Trombone players in marching bands have no stand. They need a marching music lyre: a small holder that fixes to the trombone and keeps a march card or flip folder in view while the player walks. It goes on the mouthpiece receiver, a plain pipe, from the side and without tools. The player must be able to free one side of the music, to turn a page, while the other side stays held.

It is used in rain and with sweaty hands, and lies in a case against a silver-plated instrument for years. It must look bright beside that instrument, must not rust where its finish wears, and must not mark or stain the pipe.

The maker is a small maker of instrument fittings. Its largest press is 40 tonnes. Joining and assembly are bench work by hand, so each tool should serve as many pieces as it can.

| Need | Target or limit |
|---|---|
| Yearly volume | 5,000 |
| Factory cost | 20 euro at most |
| Pipe | 18 mm outside, down to 17.7 mm |
| Heaviest folder | 150 g, 130 mm high |
| Jolts (down, sideways, toward the player) | 3 times gravity; folder stays put, nothing bends for good |
| Hand force to free both sides | 20 N at most |
| Opening where the music is held | 20 mm at least |
| Distance from pipe fixing to music | 150 to 230 mm |
| Room for the hand above the pipe, from 30 mm along | 10 mm at least |
| Part that holds the music | 80 mm wide, 100 mm high at most |
| Mass | 90 g at most |

The designer's answer:

**What a marching step does to it**

A 150 g folder at three times gravity weighs 4.4 N. Jolted toward the player, it tips about its lower edge with 4.4 N x 65 mm = 286 N mm. The holder must resist that, yet open under a thumb. These two demands pull against each other.

The long reach loads the pipe fixing. The folder and a head of about 59 g press down with some 6 N at 180 mm. With the arm's own weight that makes about 1.2 N m.

**Getting round the pipe from the side**

A one-piece split ring would have to spring open by about 16.5 mm to pass the pipe. On a 10.2 mm mean radius with a 1.5 mm wall, that strains the surface by about 2.5 %, roughly ten times what the metal stands. So the ring is two halves, hinged on one side and screwed on the other.

The screw is 26.85 mm from the hinge and the pipe's centre 13.35 mm, so each half presses with twice the screw's pull. Fingers give about 0.25 N m on an M3.5 thread. That pulls 0.25 / (0.2 x 0.0035) = 357 N if greased, and nearer 270 N dry. At 270 N and a friction of 0.3 the ring resists 0.3 x 2 x 540 N x 9 mm = 2.9 N m of twist.

On an 18 mm pipe 1.5 mm stays between the lugs. Closing it takes up about 0.65 mm of diameter, which covers the 17.7 mm pipe. A 0.5 mm EPDM liner protects the finish. It is peroxide-cured, because sulphur would blacken silver.

Halves milled from bar with their lugs and hinge in one would be two different pieces and mostly chips. The cost aim rules that out. Both halves are the same pressed nickel silver band, 14 mm wide, and the three hinge knuckles are alike too. Knuckles and milled brass lugs are brazed on.

**An arm that survives the torch**

The arm is brazed along the top of the upper half. Brass softened by the torch yields at roughly 100 MPa, nickel silver at about 200 MPa. A 3.9 mm square nickel silver wire has a section modulus of 9.5 mm³, so 1.2 N m gives 126 MPa. A round wire of the same width would carry 206 MPa, and would give the head no flat to sit on.

Two bends lift the wire 11 mm just past the ring, which leaves about 13 mm above the pipe for the hand. It then climbs at 5 degrees and turns upright, square to the pipe.

**Two fingers on one pin**

A single bar across the music would free both sides at once. Two levers turn on one 3 mm pin instead, each with a finger above and half of a round pad below. A thumb on one half frees one side.

A 1.5 mm strip with 0.1 mm of play on the pin could tilt nearly 4 degrees, or 4 mm at the finger tip. Each lever is therefore soft-soldered to a hub 21.6 mm long, which brings the tilt down to about 0.3 mm at the tip. Soft solder leaves the half-hard brass hard.

The pin sits captive in blind holes in two turned brass pillars, 48 mm apart and 17 mm in front of the back plate. The folder stands on the pillars, and the arm's top ends level with them.

**Spring force against thumb force**

Each hub carries a torsion spring of 1.3 mm stainless wire, 13.3 turns at 6 mm mean diameter. Its rate is 1.88 N mm per degree. Wound 96 degrees when fitted, it gives 180 N mm, or 2.9 N at a tip 62 mm up. Two tips acting 60 mm above the pillars resist 348 N mm, over the 286 needed.

The thumb works 23 mm below the pin, and the lever's heel meets the arm at 21 degrees. Both pads start to move at 2 x 180 / 23 = 16 N and are fully open at 2 x (180 + 21 x 1.88) / 23 = 19 N. Pads only 12.4 mm below the pin would take 35 N.

Half the turns would double the rate, and fully opening both fingers would take 22.5 N. The coils therefore fill the whole room between lever and pillar.

Sideways, only friction holds the folder. On bare metal that is 0.3 x (4 x 2.9 + 1.5) = 3.9 N, short of the 4.4 N of a jolt. Springs that held it alone, at 3.3 N a tip, would take 2 x (3.3 x 62 + 21 x 1.88) / 23 = 21 N to open fully. So each horn of the plate has a 0.5 mm facing of the liner's EPDM where the tip presses. With a friction of 0.42 on the rubber, the hold is 2 x 2.9 x (0.42 + 0.3) + 0.3 x 1.5 = 4.6 N.

**A light, flat head**

The back plate is 1 mm brass strip, blanked and pierced, which needs roughly 17 tonnes of press force, of the maker's 40. Two windows save about 12 g and leave the lyre outline. The plate is riveted to the arm, because brazing would soften it. Its foot reaches 27 mm below the pin, behind the pads, so that thumb and fingers pinch the pad against it.

**How the rest is made**

- Levers are blanked in one tool and bent in left and right ones.
- Pillars, hubs and thumbscrew are turned, and the screw's paddle is then flatted.
- Springs are coiled in both hands and left bare.
- Liners are cut as plain strips, and the facings punched from the same sheet as 10 mm discs.
- Only the two 2 mm rivets are bought.

Brazed groups are polished and silver-plated after the torch, so the coat covers the seams. There is no steel under the silver.

**Order of assembly**

1. Braze the arm, tapped lug and two knuckles to the upper half, and the plain lug and third knuckle to the lower half. Drill the hinge in line and tap the thread.
2. Solder the hubs into the levers, then plate.
3. Rivet the back plate to the arm and glue the facings to its horns.
4. Slide levers and slack springs onto the pin and swing each pillar into its spring's hook. Press the pads to wind the springs, put the pillars through the plate and peen them.
5. Glue in the liners, join the halves with the hinge pin, peen it and fit the thumbscrew.

**Check against the brief**

A lighter arm and plate, and a screw with a smaller paddle and a keeper, all asked for below, are not yet in the model; they hold up its release.

- Cost: not costed; the sum against 20 euro is due before release. The shared ring halves and knuckles, flat strip and plain liners serve it.
- Volume of 5,000 a year: not shown; the hours of bench work have to be added up.
- Pipe 17.7 to 18 mm: met, 0.65 mm of take-up for the 0.3 mm needed.
- Jolt downward: met by calculation, 126 MPa in the arm against about 200. The 14 mm ring stays seated up to 2 x 540 N x 14 mm / 6 = 2.5 N m, against 1.2.
- Jolt toward the player: 348 against 286 N mm; to be tested.
- Jolt sideways: to be tested. The folder is held with 4.6 against 4.4 N, a thin margin, and only if a wet test confirms a friction of 0.42 on the facings and 0.3 on the tips. The arm then sees about 170 MPa.
- Hand force: not yet shown. The sum gives 19 N of the 20 allowed with both pads fully open; one side takes half. Friction and the wire's tolerance are left out and must be worked in. The margin is thin, so it has to be measured on the first springs.
- Opening: met, about 23 mm.
- Distance to the music: met, 186 mm from the ring's edge to the plate.
- Hand room: met, about 13 mm.
- Head: met, 69.6 mm wide and 99 mm high including the pads.
- No tools, one side freed at a time: met.
- Rust and stains over years: to be tested.
- Mass: missed, about 108 g. The copper alloys cause it, above all in the arm and the back plate. A tubular arm and larger plate windows must take out 18 g; both have to be sized against the jolts, and the tube against its bends and rivets too.

Four weak spots remain. A push of more than about 30 N on the pads without fingers behind the plate would bend the arm. A finger pulled on past its open stop would bend the arm at about 15 N, as the pull acts some 137 mm above the arm's root. With a hand holding the plate, it may bend the plate at around 30 N, an estimate to be tested. A very hard twist on a greased screw may bed the ring slightly onto the pipe. The thumbscrew comes right out to open the ring, so it can be dropped. All four stay open: the arm and plate must be sized for such pushes and pulls, and the screw needs a smaller paddle, to limit the twist, and a keeper.

design.py (build123d, millimetres) builds the pieces and their assembly, and ends with product, the parts list, where each made piece names the folder of its shop programs. Its other words: bodies: what moves as one, the first standing still; joins: how the copies of a body hold; joints: a tree, each at 0 in the pose drawn; after: joints that move first; holds_by: the pair that keeps a setting, or hand, or load; stops: copies that meet at the end of a range; springs: their two ends; order: each copy with the way it comes from, and how far; show: about six seconds of the product at work; stands: false if it is held, hung or bolted down; mounted: what a wall, door or bench holds; comes_out: pulls right out; carries: the load of its use; yearly: how many are made in a year; spec: the ratings, loads, sizes and flows of such a product; turn: leaves its place by turning.

FILE: design.py
from math import acos, asin, atan, cos, degrees, radians, sin, tan

from build123d import *


# Ring clamp, as it sits on the pipe; its angles run from the screw's side over the top
PIPE_D = 18  # standard face: trombone mouthpiece receiver
LINER_T, LINER_SQUEEZE = 0.5, 0.05
RING_W = 14
RING_T = 1.5
RING_IN = PIPE_D / 2 + LINER_T - LINER_SQUEEZE
RING_MID, RING_OUT = RING_IN + RING_T / 2, RING_IN + RING_T
SLIT = 1.5  # between the lugs before tightening: take-up for the tolerances of pipe, liner and ring
SLIT_ANGLE = degrees(asin(SLIT / 2 / RING_IN))
ARCH_ANGLE = 180 - 2 * SLIT_ANGLE
SADDLE_R = RING_OUT + 0.1  # lugs and knuckles sit on the ring with a gap for the braze

# Hinge: three like knuckles outside the ring, each with a foot that lies on its half
KNUCKLE_D = 4.6
KNUCKLE_W, KNUCKLE_PLAY = 4, 0.15
FOOT_ANGLE, FOOT_TIP, BARREL_ANGLE = 30, 0.6, 250
HINGE_Y, HINGE_W = SADDLE_R + KNUCKLE_D / 2, 3 * KNUCKLE_W + 2 * KNUCKLE_PLAY
HINGE_PIN_D, HINGE_BORE = 2.4, 2.5
HINGE_BALL_D, HINGE_BALL_H = 4.6, 3.6
HINGE_PEEN_D, HINGE_PEEN_H = 3.5, 0.8

# Lugs and thumbscrew; the screw's heights run down from the face of its collar
THREAD_D, THREAD_PITCH = 3.5, 0.6  # standard face: ISO metric M3.5
SCREW_Y = 13.5
LUG_D, LUG_H, LUG_CHAMFER = 6, 4.5, 0.3
SHANK_L, TIP_CHAMFER = 14, 0.5
LUG_BORE, THREAD_L = 4, 11
COLLAR_D, COLLAR_H = 5.4, 0.8
NECK_D, NECK_Z, NECK_R = 3.2, 1.9, 0.6
PADDLE_D, PADDLE_T, PADDLE_Z = 9.6, 2.2, 7.3

# Stem
STEM, STEM_CORNER, STEM_BEND_R = 3.9, 0.5, 6
STEM_CHAMFER = 0.3  # the ends are broken in the tumbler
STEM_SET_BACK, FOOT_L = 0.5, 15
OFFSET_L, OFFSET_ANGLE = 17.5, 40
REACH, RUN_ANGLE = 198, 5
PIVOT_HEIGHT = 86  # above the pipe's axis
STEM_TOP = 2  # above the pivot, level with the pillars on which the card stands
RIVET_D, RIVET_HOLE = 2, 2.1
RIVET_ZS = (-12, -1)

# Back plate: points are (across, up) from the middle of the pivot
PLATE_T, PLATE_CORNER = 1, 0.5
BAR_BOTTOM, BAR_TOP = 50.8, 57.5
HORN, HORN_R, HORN_ROOT = (24.3, 61.2), 6, 14.5
ARM = [(21, 56.5), (24.3, 41.5), (31.2, 27.5), (34.8, 13), (25.5, -3.6), (12, -7.2)]
WINDOW = [(15.2, 46), (18.5, 33.5), (22.7, 25.5), (24.9, 15.5), (14, 4.3), (5.3, 10)]
COLUMN_W, STEP_W, STEP_H = 7.4, 10.4, 1.8
ROUNDS = [(55.7, 6), (0.2, 15), (-19, 8)]  # crest, foot and drop: height, radius
FACING_D, FACING_T = 10, LINER_T  # rubber on the horns, punched from the liner's sheet

# Pillars, and the pivot pin that is captive between the blind holes of their balls
PILLAR_Y, PILLAR_L = 24, 17
PILLAR_D, PILLAR_NECK_D, BALL_D, COVE_R = 4, 3, 5.4, 0.6
BEAD_D, BEAD_Z, BEAD_R = 5, 8.8, 1.2
SPIGOT_D, SPIGOT_HOLE = 2.5, 2.6
PEEN_D, PEEN_H = 3.8, 0.7
PIN_D, PIN_HOLE = 3, 3.1
PIN_SEAT, PIN_PLAY, PIN_CHAMFER = 0.9, 0.3, 0.3  # each hole runs on past the ball's centre
PIN_L = 2 * (PILLAR_Y + PIN_SEAT - PIN_PLAY)
DRILL_POINT = 118

# Hubs: each reaches from the middle to a ball, keeps its lever square and is the arbor of its coil
HUB_D, HUB_L, HUB_GAP = 4.2, 21.6, 0.1
FLANGE_D, FLANGE_T = 6, 0.3  # the two flanges run on each other

# Levers: FINGER is (outward, up), the edges are (toward the plate, up), from the middle of the pivot
LEVER_T, FOLD_R = 1.5, 1
LEVER_Y = (HUB_GAP + LEVER_T) / 2 + FLANGE_T
EYE_D, EYE_HOLE = 7.4, 4.3
PAD_D, PAD_W, PAD_X, PAD_Z = 17.6, 20, -7, -23
PAD_TOP, PAD_BOTTOM = PAD_Z + PAD_D / 2, PAD_Z - PAD_D / 2
FOLD_X = PAD_X + LEVER_T + FOLD_R
FINGER = [(LEVER_Y, -35), (LEVER_Y, 14), (21, 32.5), (19, 58.5), (27, 67.5)]
FINGER_RADII = [10, 14, 8]
FRONT_EDGE = [(-3.8, 1), (-0.6, 12), (2.3, 23), (7.1, 35), (13.5, 59.5), (14.7, 65)]
BACK_EDGE = [(PILLAR_L - FACING_T, 65), (PILLAR_L - FACING_T, 59), (11, 35), (7.3, 23), (4.9, 12), (EYE_D / 2, 0)]
EDGE_R, TIP_R, HEEL_R = 25, 0.8, 1.5
TAIL_EDGE = [(1.2, -6), (2.36, PAD_BOTTOM)]  # its heel is the open stop

# Springs: they lie on the hubs, and fill the room between levers and pillars
WIRE_D, COIL_R, COIL_PITCH, COIL_TURNS, COIL_START = 1.3, 3, 1.38, 13, 2.55
HOOK_R, HOOK_X, HOOK_TOP = 2.6, 11, 1.5
TOE_Y, TOE_Z = 7, -19.1  # tip of the leg that lies behind the pad
PRELOAD = 96

# Travel in degrees, and places in the product
CLIP_OPEN, RING_OPEN, SCREW_OUT = 21, 247, 46 * 360
RING_SHUT = 2 * degrees(atan(SLIT / 2 / (HINGE_Y + SCREW_Y + LUG_D / 2)))  # from the pipe to empty, where the lugs meet
COLLAR_Z = -SLIT / 2 - LUG_H + (HINGE_Y + SCREW_Y - COLLAR_D / 2) * tan(radians(RING_SHUT))
AXIS_Z = PADDLE_D / 2 + PADDLE_Z - COLLAR_Z
PLATE_X = REACH + STEM / 2
PIVOT = Vector(PLATE_X - PILLAR_L, 0, AXIS_Z + PIVOT_HEIGHT)
ON_END = (Align.CENTER, Align.CENTER, Align.MIN)


def polar(length, angle):
    return Vector(length * cos(radians(angle)), length * sin(radians(angle)))


def arc_chain(points):
    """Arcs through the points, each tangent to the one before; the first starts downward."""
    arcs, heading = [], (0, -1)
    for start, end in zip(points, points[1:]):
        arcs.append(Edge.make_tangent_arc(start, heading, end))
        heading = arcs[-1] % 1
    return arcs


def corners(sketch):
    """The vertices at which an outline kinks."""
    def ways(vertex):
        return [edge % end for edge in sketch.edges() for end in (0, 1) if (edge @ end - Vector(vertex)).length < 1e-4]
    return sketch.vertices().filter_by(lambda v: Vector.cross(*ways(v)).length > 0.1)


def make_plate():
    with BuildPart() as plate:
        with BuildSketch(Plane.YZ) as lyre:
            with BuildLine():
                crown = Vector(HORN) + polar(HORN_R, 100)
                TangentArc(crown, (HORN_ROOT, BAR_TOP), tangent=polar(1, 190))
                Polyline((HORN_ROOT, BAR_TOP), (0, BAR_TOP), (0, ARM[-1][1]), ARM[-1])
                add(arc_chain(ARM))
                Line(ARM[0], crown)
            make_face()
            with Locations(HORN):
                Circle(HORN_R)
            for z, radius in ROUNDS:
                with Locations((0, z)):
                    Circle(radius)
            split(bisect_by=Plane.YZ)
            with BuildLine():
                add(arc_chain(WINDOW))
                Polyline(WINDOW[-1], (COLUMN_W / 2, WINDOW[-1][1]), (COLUMN_W / 2, BAR_BOTTOM - STEP_H),
                         (STEP_W / 2, BAR_BOTTOM - STEP_H), (STEP_W / 2, BAR_BOTTOM), (WINDOW[0][0], BAR_BOTTOM), WINDOW[0])
            make_face(mode=Mode.SUBTRACT)
            mirror(about=Plane.YZ)
            fillet(corners(lyre.sketch_local), PLATE_CORNER)
            with Locations((-PILLAR_Y, 0), (PILLAR_Y, 0)):
                Circle(SPIGOT_HOLE / 2, mode=Mode.SUBTRACT)
            with Locations([(0, z) for z in RIVET_ZS]):
                Circle(RIVET_HOLE / 2, mode=Mode.SUBTRACT)
        extrude(amount=PLATE_T)
    return plate.part


def make_facing():
    with BuildPart() as facing:
        Cylinder(FACING_D / 2, FACING_T, align=ON_END)
    return facing.part


def stem_path():
    """The origin is on the pipe's axis, in the ring's front face."""
    start = Vector(STEM_SET_BACK, RING_OUT + STEM / 2)
    knee = start + (FOOT_L, 0)
    crest = knee + polar(OFFSET_L, OFFSET_ANGLE)
    elbow = (REACH, crest.Y + (REACH - crest.X) * tan(radians(RUN_ANGLE)))
    with BuildLine() as path:
        FilletPolyline(start, knee, crest, elbow, (REACH, PIVOT_HEIGHT + STEM_TOP), radius=STEM_BEND_R)
    return Plane.XZ * path.wire()


def make_stem():
    path = stem_path()
    with BuildPart() as stem:
        with BuildSketch(Plane(path @ 0, x_dir=(0, 1, 0), z_dir=path % 0)):
            RectangleRounded(STEM, STEM, STEM_CORNER)
        sweep(path=path)
        chamfer(stem.faces().sort_by(Axis.X)[0].edges() + stem.faces().sort_by(Axis.Z)[-1].edges(), STEM_CHAMFER)
        with Locations([Plane((PLATE_X, 0, PIVOT_HEIGHT + z), z_dir=(1, 0, 0)) for z in RIVET_ZS]):
            Hole(RIVET_HOLE / 2, STEM)
    return stem.part


def make_rivet():
    grip, head_r, head_h = STEM + PLATE_T, 0.875 * RIVET_D, 0.6 * RIVET_D
    with BuildPart() as rivet:
        with BuildSketch(Plane.XZ):
            Ellipse(head_r, head_h)
            split(bisect_by=Plane.XZ, keep=Keep.BOTTOM)
            Rectangle(RIVET_D, grip / 2, align=(Align.CENTER, Align.MAX))
            mirror(about=Plane.XZ.offset(grip / 2))
            split(bisect_by=Plane.YZ)
        revolve(axis=Axis.Z)
    return rivet.part


def pillar_profile():
    """Half section above the shoulder: shank, bead, taper and ball."""
    with BuildSketch() as half:
        Polygon((0, 0), (PILLAR_D / 2, 0), (PILLAR_D / 2, BEAD_Z), (PILLAR_NECK_D / 2, PILLAR_L - BALL_D / 3), (0, PILLAR_L), align=None)
        with Locations((0, PILLAR_L)):
            Circle(BALL_D / 2)
        with Locations((BEAD_D / 2 - BEAD_R, BEAD_Z)):
            Circle(BEAD_R)
        split(bisect_by=Plane.YZ)
        fillet(corners(half.sketch_local).filter_by(lambda v: v.X > 0.1 and v.Y > 0.1), COVE_R)
    return half.sketch


def make_pillar(tail_d=PEEN_D, tail_h=PEEN_H):
    """The ball has a blind hole at +y for the pin; the spigot is peened over behind the plate."""
    with BuildPart() as pillar:
        with BuildSketch(Plane.XZ):
            add(pillar_profile())
            Rectangle(SPIGOT_D / 2, PLATE_T, align=(Align.MIN, Align.MAX))
            with Locations((0, -PLATE_T)):
                Rectangle(tail_d / 2, tail_h, align=(Align.MIN, Align.MAX))
        revolve(axis=Axis.Z)
        with BuildSketch(Plane.XY.offset(PILLAR_L)):
            point = PIN_HOLE / 2 / tan(radians(DRILL_POINT / 2))
            Polygon((0, -PIN_SEAT - point), (PIN_HOLE / 2, -PIN_SEAT), (PIN_HOLE / 2, BALL_D), (0, BALL_D), align=None)
        revolve(axis=Axis((0, 0, PILLAR_L), (0, 1, 0)), mode=Mode.SUBTRACT)
    return pillar.part


def make_pivot_pin():
    with BuildPart() as pin:
        Cylinder(PIN_D / 2, PIN_L)
        chamfer(pin.edges().filter_by(GeomType.CIRCLE), PIN_CHAMFER)
    return pin.part


def make_hub():
    with BuildPart() as hub:
        Cylinder(FLANGE_D / 2, FLANGE_T, align=ON_END)
        Cylinder(HUB_D / 2, HUB_L, align=ON_END)
        Hole(PIN_HOLE / 2)
    return hub.part


def finger_path():
    with BuildLine() as path:
        FilletPolyline(FINGER, radius=FINGER_RADII)
    return path.wire()


def lever_profile():
    """The lever from the side, up to the fold of its pad."""
    with BuildSketch() as profile:
        with BuildLine():
            FilletPolyline((FOLD_X, PAD_TOP), *FRONT_EDGE, *BACK_EDGE, polar(EYE_D / 2, -60), *TAIL_EDGE, (FOLD_X, PAD_BOTTOM),
                           radius=[EDGE_R] * 5 + [TIP_R] * 2 + [EDGE_R] * 4 + [0, 0, HEEL_R, HEEL_R])
            Line((FOLD_X, PAD_BOTTOM), (FOLD_X, PAD_TOP))
        make_face()
        Circle(EYE_D / 2)
        Circle(EYE_HOLE / 2, mode=Mode.SUBTRACT)
    return profile.sketch


def make_right_lever():
    front = Plane((PAD_X, 0, 0), x_dir=(0, -1, 0), z_dir=(-1, 0, 0))
    band = Shell.extrude(front * finger_path(), (2 * PILLAR_L, 0, 0))
    middle = band & extrude(Plane.XZ * lever_profile(), 2 * PILLAR_Y)
    with BuildPart() as pad:
        with BuildSketch(Plane.XY.offset(PAD_BOTTOM)):
            with BuildLine():
                fold = JernArc((FOLD_X, -LEVER_Y), (-1, 0), FOLD_R + LEVER_T / 2, 90)
                PolarLine(fold @ 1, PAD_W / 2, direction=fold % 1)
            trace(line_width=LEVER_T)
        extrude(amount=PAD_D)
        with BuildSketch(front):
            with Locations((0, PAD_Z)):
                SlotOverall(PAD_W, PAD_D)
        extrude(amount=FOLD_X - PAD_X, dir=(1, 0, 0), mode=Mode.INTERSECT)
    with BuildPart() as lever:
        thicken(middle.faces(), LEVER_T / 2, both=True)
        add(pad.part)
    return lever.part


def make_left_lever():
    return mirror(make_right_lever(), Plane.XZ)


def spring_path():
    """The right spring's wire: toe behind the lever's pad, coil, hook under the pillar."""
    toe = Vector(PAD_X + LEVER_T + WIRE_D / 2, TOE_Z)
    under = Vector(HOOK_X, -(PILLAR_D + WIRE_D) / 2)
    start = 180 + degrees(atan(toe.Y / toe.X) - acos(COIL_R / toe.length))
    end = degrees(atan(under.Y / under.X) + acos(COIL_R / under.length))
    length = (COIL_TURNS + (start - end) / 360) * COIL_PITCH
    coil = Plane.XZ.offset(COIL_START) * Rot(Z=start) * Helix(COIL_PITCH, length, COIL_R, lefthand=True).edge()
    with BuildLine() as pad_leg:
        FilletPolyline((toe.X, -TOE_Y, toe.Y), (toe.X, -COIL_START, toe.Y), coil @ 0, radius=HOOK_R)
    with BuildLine() as pillar_leg:
        outside = -PILLAR_Y + under.Y
        FilletPolyline(coil @ 1, (HOOK_X, -COIL_START - length, under.Y), (HOOK_X, outside, under.Y), (HOOK_X, outside, HOOK_TOP), radius=HOOK_R)
    return pad_leg.wire(), coil, pillar_leg.wire()


def make_right_spring():
    pad_leg, coil, pillar_leg = spring_path()
    with BuildPart() as spring:
        for path, heading in ((pad_leg, pad_leg % 0), (coil, pad_leg % 1), (pillar_leg, pillar_leg % 0)):
            with BuildSketch(Plane(path @ 0, z_dir=heading)):
                Circle(WIRE_D / 2)
            sweep(path=path, is_frenet=path is coil, clean=False)
    return spring.part


def make_left_spring():
    return mirror(make_right_spring(), Plane.XZ)


def arch(radius, thickness):
    """A band that arches upward, from the slit at -y to the slit at +y."""
    with BuildPart() as band:
        with BuildSketch(Plane.XY.rotated((-SLIT_ANGLE, 0, 0))):
            with Locations((0, -radius)):
                Rectangle(RING_W, thickness)
        revolve(axis=-Axis.X, revolution_arc=ARCH_ANGLE)
    return band.part


def make_ring_half():
    return arch(RING_MID, RING_T)


def make_liner():
    return arch(RING_IN - LINER_T / 2, LINER_T)


def knuckle_outline():
    """The barrel lies about the origin, and the ring at -x."""
    ring = Vector(-HINGE_Y, 0)
    with BuildLine() as outline:
        barrel = CenterArc((0, 0), KNUCKLE_D / 2, 180, BARREL_ANGLE)
        saddle = CenterArc(ring, SADDLE_R, 0, FOOT_ANGLE)
        flank = TangentArc(barrel @ 1, ring + polar(SADDLE_R + FOOT_TIP, FOOT_ANGLE), tangent=barrel % 1)
        Line(flank @ 1, saddle @ 1)
    return outline.wire()


def make_knuckle():
    with BuildPart() as knuckle:
        with BuildSketch():
            make_face(knuckle_outline().edges())
        extrude(amount=KNUCKLE_W)
        Hole(HINGE_BORE / 2)
    return knuckle.part


def make_hinge_pin(tail_d=HINGE_PEEN_D, tail_h=HINGE_PEEN_H):
    """Ball head above z = 0; the tail is peened over behind the last knuckle."""
    with BuildPart() as pin:
        with Locations((0, 0, HINGE_BALL_H - HINGE_BALL_D / 2)):
            Sphere(HINGE_BALL_D / 2)
        split(bisect_by=Plane.XY)
        Cylinder(HINGE_PIN_D / 2, HINGE_W, align=(Align.CENTER, Align.CENTER, Align.MAX))
        with Locations((0, 0, -HINGE_W - tail_h / 2)):
            Cylinder(tail_d / 2, tail_h)
    return pin.part


def lug(bore):
    """A barrel that stands on the slit and runs on at full width to its saddle on the ring, at +y."""
    with BuildPart() as barrel:
        with BuildSketch():
            SlotCenterPoint((0, LUG_D / 2), (0, 0), LUG_D)
        extrude(amount=LUG_H)
        chamfer(barrel.faces().sort_by(Axis.Z)[-1].edges(), LUG_CHAMFER)
        Hole(bore / 2)
        with Locations(Plane((0, SCREW_Y, -SLIT / 2), z_dir=(1, 0, 0))):
            Cylinder(SADDLE_R, RING_W, mode=Mode.SUBTRACT)
    return barrel.part


def make_tapped_lug():
    return lug(THREAD_D)


def make_plain_lug():
    return lug(LUG_BORE)


def thumbscrew_profile():
    """Half section as turned: the paddle is still a ball."""
    with BuildSketch() as half:
        Polygon((0, -PADDLE_Z), (NECK_D / 2, -PADDLE_Z), (NECK_D / 2, -NECK_Z), (COLLAR_D / 2, -COLLAR_H), (COLLAR_D / 2, 0), (THREAD_D / 2, 0),
                (THREAD_D / 2, SHANK_L - TIP_CHAMFER), (THREAD_D / 2 - TIP_CHAMFER, SHANK_L), (0, SHANK_L), align=None)
        with Locations((0, -PADDLE_Z)):
            Circle(PADDLE_D / 2)
        split(bisect_by=Plane.YZ)
        fillet(half.vertices().filter_by(lambda v: abs(v.X - NECK_D / 2) < 1e-4), NECK_R)
    return half.sketch


def make_thumbscrew():
    with BuildPart() as screw:
        with BuildSketch(Plane.XZ):
            add(thumbscrew_profile())
        revolve(axis=Axis.Z)
        with Locations([(side * (PADDLE_T + PADDLE_D) / 2, 0, -NECK_Z) for side in (-1, 1)]):
            Box(PADDLE_D, 2 * PADDLE_D, 2 * PADDLE_D, align=(Align.CENTER, Align.CENTER, Align.MAX), mode=Mode.SUBTRACT)
    return screw.part


if __name__ == "__main__":
    pillar, rivet, hub, facing = make_pillar(), make_rivet(), make_hub(), make_facing()
    ring_half, liner, knuckle = make_ring_half(), make_liner(), make_knuckle()
    ring = Pos(RING_W / 2, 0, AXIS_Z)
    jaw = ring * Pos(0, HINGE_Y, 0) * Rot(X=-RING_SHUT) * Pos(0, -HINGE_Y, 0) * Rot(Y=180)
    on_hinge = Location(Plane.YZ) * Pos(HINGE_Y, 0, -KNUCKLE_W / 2)
    on_lug = Pos(0, -SCREW_Y, SLIT / 2)
    pivot = Pos(PIVOT)
    to_player = Rot(Y=-90)
    assembly = Compound(children=[
        Pos(0, 0, AXIS_Z) * make_stem(),  # Stem-1
        pivot * Pos(PILLAR_L, 0, 0) * make_plate(),  # Back plate-1
        *[pivot * Pos(PILLAR_L, y, HORN[1]) * to_player * facing for y in (-HORN[0], HORN[0])],  # Facing
        *[pivot * Pos(PILLAR_L - STEM, 0, z) * to_player * rivet for z in RIVET_ZS],  # Rivet
        *[pivot * Pos(PILLAR_L, y, 0) * to_player * Rot(Z=turn) * pillar for y, turn in ((-PILLAR_Y, 0), (PILLAR_Y, 180))],  # Pillar
        pivot * Rot(X=90) * make_pivot_pin(),  # Pivot pin-1
        pivot * make_right_lever(),  # Right lever-1
        pivot * make_left_lever(),  # Left lever-1
        *[pivot * Rot(X=turn) * Pos(0, 0, HUB_GAP / 2) * hub for turn in (90, -90)],  # Hub
        pivot * make_right_spring(),  # Right spring-1
        pivot * make_left_spring(),  # Left spring-1
        ring * ring_half,  # Upper ring half-1
        jaw * ring_half,  # Lower ring half-1
        *[ring * on_hinge * Pos(0, 0, side * (KNUCKLE_W + KNUCKLE_PLAY)) * knuckle for side in (-1, 1)],  # Outer knuckle
        jaw * on_hinge * knuckle,  # Middle knuckle-1
        *[half * liner for half in (ring, jaw)],  # Liner
        ring * Pos(-HINGE_W / 2, HINGE_Y, 0) * to_player * make_hinge_pin(),  # Hinge pin-1
        ring * on_lug * make_tapped_lug(),  # Tapped lug-1
        jaw * on_lug * make_plain_lug(),  # Plain lug-1
        ring * Pos(0, -SCREW_Y, COLLAR_Z) * make_thumbscrew(),  # Thumbscrew-1
    ])

HINGE = (RING_W / 2, HINGE_Y, AXIS_Z)
SCREW = (RING_W / 2, -SCREW_Y, AXIS_Z)
SIDES = {"Right": 1, "Left": -1}
HOOKS = [spring_path()[0] @ 0, spring_path()[-1] @ 1]


def made(folder, material, finish="silver", **more):
    return {"folder": folder, "material": material, "finish": finish, **more}


def thread(male, low, high):
    return [{"male": male, "d": THREAD_D, "pitch": THREAD_PITCH, "from": [0, 0, low], "to": [0, 0, high]}]


def hook(end, side):
    return PIVOT + (HOOKS[end].X, side * HOOKS[end].Y, HOOKS[end].Z)


product = {
    "name": "Trombone marching lyre",
    "yearly": 5000,
    "pieces": {
        "Stem": made("stem", "nickel silver"),  # stem, ring and hinge: the torch would leave brass too soft
        "Back plate": made("back_plate", "brass C260"),  # plate and levers are half-hard strip
        "Facing": made("facing", "rubber EPDM", "black rubber"),
        "Rivet": {"bought": f"RIVET {RIVET_D}x{STEM + PLATE_T}", "material": "brass C260", "finish": "silver"},  # DIN 660 2 x 8, named as set
        "Pillar": made("pillar", "brass C260", set=True),
        "Pivot pin": made("pivot_pin", "nickel silver", "nickel silver"),
        "Right lever": made("right_lever", "brass C260"),
        "Left lever": made("left_lever", "brass C260"),
        "Hub": made("hub", "brass C360"),
        "Right spring": made("right_spring", "stainless spring steel 301", "stainless steel"),
        "Left spring": made("left_spring", "stainless spring steel 301", "stainless steel"),
        "Upper ring half": made("ring_half", "nickel silver"),
        "Lower ring half": made("ring_half", "nickel silver"),
        "Outer knuckle": made("knuckle", "nickel silver"),
        "Middle knuckle": made("knuckle", "nickel silver"),
        "Liner": made("liner", "rubber EPDM", "black rubber"),  # peroxide-cured: sulphur would blacken the silver
        "Hinge pin": made("hinge_pin", "nickel silver", set=True),
        "Tapped lug": made("tapped_lug", "brass C360", threads=thread(False, 0, LUG_H)),
        "Plain lug": made("plain_lug", "brass C360"),
        "Thumbscrew": made("thumbscrew", "brass C360", threads=thread(True, SHANK_L - THREAD_L, SHANK_L)),
    },

    "bodies": {
        "frame": ["Stem-1"],
        "right lever": ["Right lever-1", "Hub-1"],
        "left lever": ["Left lever-1", "Hub-2"],
        "jaw": ["Lower ring half-1", "Plain lug-1", "Middle knuckle-1", "Liner-2"],
        "screw": ["Thumbscrew-1"],
    },
    "joins": [
        # silver braze by torch, each half in one heat in its jig, before plating
        *[[copy, "Upper ring half-1", "solder"] for copy in ("Stem-1", "Tapped lug-1", "Outer knuckle-1", "Outer knuckle-2")],
        *[[copy, "Lower ring half-1", "solder"] for copy in ("Plain lug-1", "Middle knuckle-1")],
        # soft solder in the eye and under the flange, which leaves the levers hard
        ["Hub-1", "Right lever-1", "solder"],
        ["Hub-2", "Left lever-1", "solder"],
        ["Pillar-1", "Back plate-1", "stake"],
        ["Pillar-2", "Back plate-1", "stake"],
        ["Hinge pin-1", "Outer knuckle-2", "stake"],
        ["Facing-1", "Back plate-1", "glue"],
        ["Facing-2", "Back plate-1", "glue"],
        ["Liner-1", "Upper ring half-1", "glue"],
        ["Liner-2", "Lower ring half-1", "glue"],
    ],

    "joints": [
        *[{"name": f"{name.lower()} finger", "type": "hinge", "on": "frame", "moves": f"{name.lower()} lever",
           "at": PIVOT, "axis": [0, -1, 0], "range": [0, CLIP_OPEN]} for name in SIDES],
        # the screw leaves its thread after 15 turns and is then drawn straight out by hand
        {"name": "screw", "type": "screw", "on": "frame", "moves": "screw", "at": SCREW, "axis": [0, 0, -1],
         "pitch": THREAD_PITCH, "range": [0, SCREW_OUT], "comes_out": True},
        # the screw holds the jaw only shut, or on the pipe; once it is out, the jaw swings free and a hand holds it
        {"name": "ring", "type": "hinge", "on": "frame", "moves": "jaw", "at": HINGE, "axis": [1, 0, 0],
         "range": [0, RING_OPEN], "after": {"screw": SCREW_OUT}, "holds_by": ["Thumbscrew-1", "Plain lug-1"]},
    ],
    "stops": [
        *[{"joint": f"{name.lower()} finger", "at": at, "between": [f"{name} lever-1", stop]}
          for name, facing in zip(SIDES, ("Facing-1", "Facing-2")) for at, stop in ((0, facing), (CLIP_OPEN, "Stem-1"))],
        {"joint": "screw", "at": 0, "between": ["Thumbscrew-1", "Plain lug-1"]},
        {"joint": "ring", "at": 0, "between": ["Plain lug-1", "Tapped lug-1"]},  # empty; a pipe stops the jaw sooner
        {"joint": "ring", "at": RING_OPEN, "between": ["Lower ring half-1", "Outer knuckle-1"]},
    ],
    "springs": [{"copy": f"{name} spring-1", "from": ["frame", hook(1, side)], "to": [f"{name.lower()} lever", hook(0, side)]}
                for name, side in SIDES.items()],
    "order": [
        {"put": ["Upper ring half-1"]},
        {"put": ["Tapped lug-1"], "from": [0, -1, 0], "travel": 15},
        {"put": ["Outer knuckle-1", "Outer knuckle-2"], "from": [0, 1, 0], "travel": 15},
        {"put": ["Stem-1"], "from": [0, 0, 1], "travel": 20},
        {"group": "jaw", "steps": [{"put": ["Lower ring half-1"]}, {"put": ["Plain lug-1"], "from": [0, -1, 0], "travel": 15},
                                   {"put": ["Middle knuckle-1"], "from": [0, 1, 0], "travel": 15},
                                   {"put": ["Liner-2"], "from": [0, 0, 1], "travel": 20}]},
        {"put": ["Back plate-1"], "from": [1, 0, 0], "travel": 30},
        {"put": ["Rivet-1", "Rivet-2"], "from": [1, 0, 0], "travel": 15},
        {"put": ["Facing-1", "Facing-2"], "from": [-1, 0, 0], "travel": 15},
        {"group": "right lever", "steps": [{"put": ["Right lever-1"]}, {"put": ["Hub-1"], "from": [0, 1, 0], "travel": 25}]},
        {"group": "left lever", "steps": [{"put": ["Left lever-1"]}, {"put": ["Hub-2"], "from": [0, -1, 0], "travel": 25}]},
        # The clip is built on its pin with slack springs, its fingers lying forward between the pillars; each pillar swings into its hook
        {"group": "clip", "steps": [
            {"put": ["Pivot pin-1"]},
            *[{"put": [copy], "from": [0, -side, 0], "travel": 30}
              for name, side in SIDES.items() for copy in (f"@{name.lower()} lever", f"{name} spring-1")],
            *[{"put": [copy], "turn": {"at": PIVOT, "axis": [0, -1, 0], "angle": 45}, "from": [0, -side, 0], "travel": 10}
              for copy, side in zip(("Pillar-1", "Pillar-2"), SIDES.values())]]},
        # Pressing the pads raises the fingers and winds both springs; the spigots, lined up by the pin, then enter the plate and are peened
        {"put": ["@clip"], "from": [-1, 0, 0], "travel": 30},
        {"put": ["Liner-1"], "from": [0, 0, -1], "travel": 20},
        {"put": ["@jaw"], "from": [0, 0, -1], "travel": 20},
        {"put": ["Hinge pin-1"], "from": [-1, 0, 0], "travel": 20},
        {"put": ["Thumbscrew-1"], "from": [0, 0, -1], "travel": 25},
    ],
    "show": [
        {"move": {"right finger": 20, "left finger": 20}, "seconds": 0.8},
        {"move": {"left finger": 0}, "seconds": 0.5},
        {"move": {"right finger": 0}, "seconds": 0.5},
        {"move": {"screw": SCREW_OUT}, "seconds": 1.4},
        {"move": {"ring": 70}, "seconds": 0.8},
        {"move": {"ring": 0}, "seconds": 0.8},
        {"move": {"screw": 0}, "seconds": 1.4},
    ],
    "stands": False,
    "mounted": ["Upper ring half-1"],  # both halves clamp the trombone's pipe through their liners
    "carries": [{"on": ["Pillar-1", "Pillar-2"], "newtons": 4.4}],  # a 150 g folder, jolted downward at three times gravity
    "spec": {"size": [None, 70, None], "grams": 90,
             "loads": [{"joint": "screw", "newton_metres": 0.25},
                       *[{"on": f"{name} lever-1", "newtons": 25, "way": [1, 0, 0], "at": PIVOT + (PAD_X, -side * PAD_W / 4, PAD_Z)}
                         for name, side in SIDES.items()]]},  # a firm thumb on the pad
}
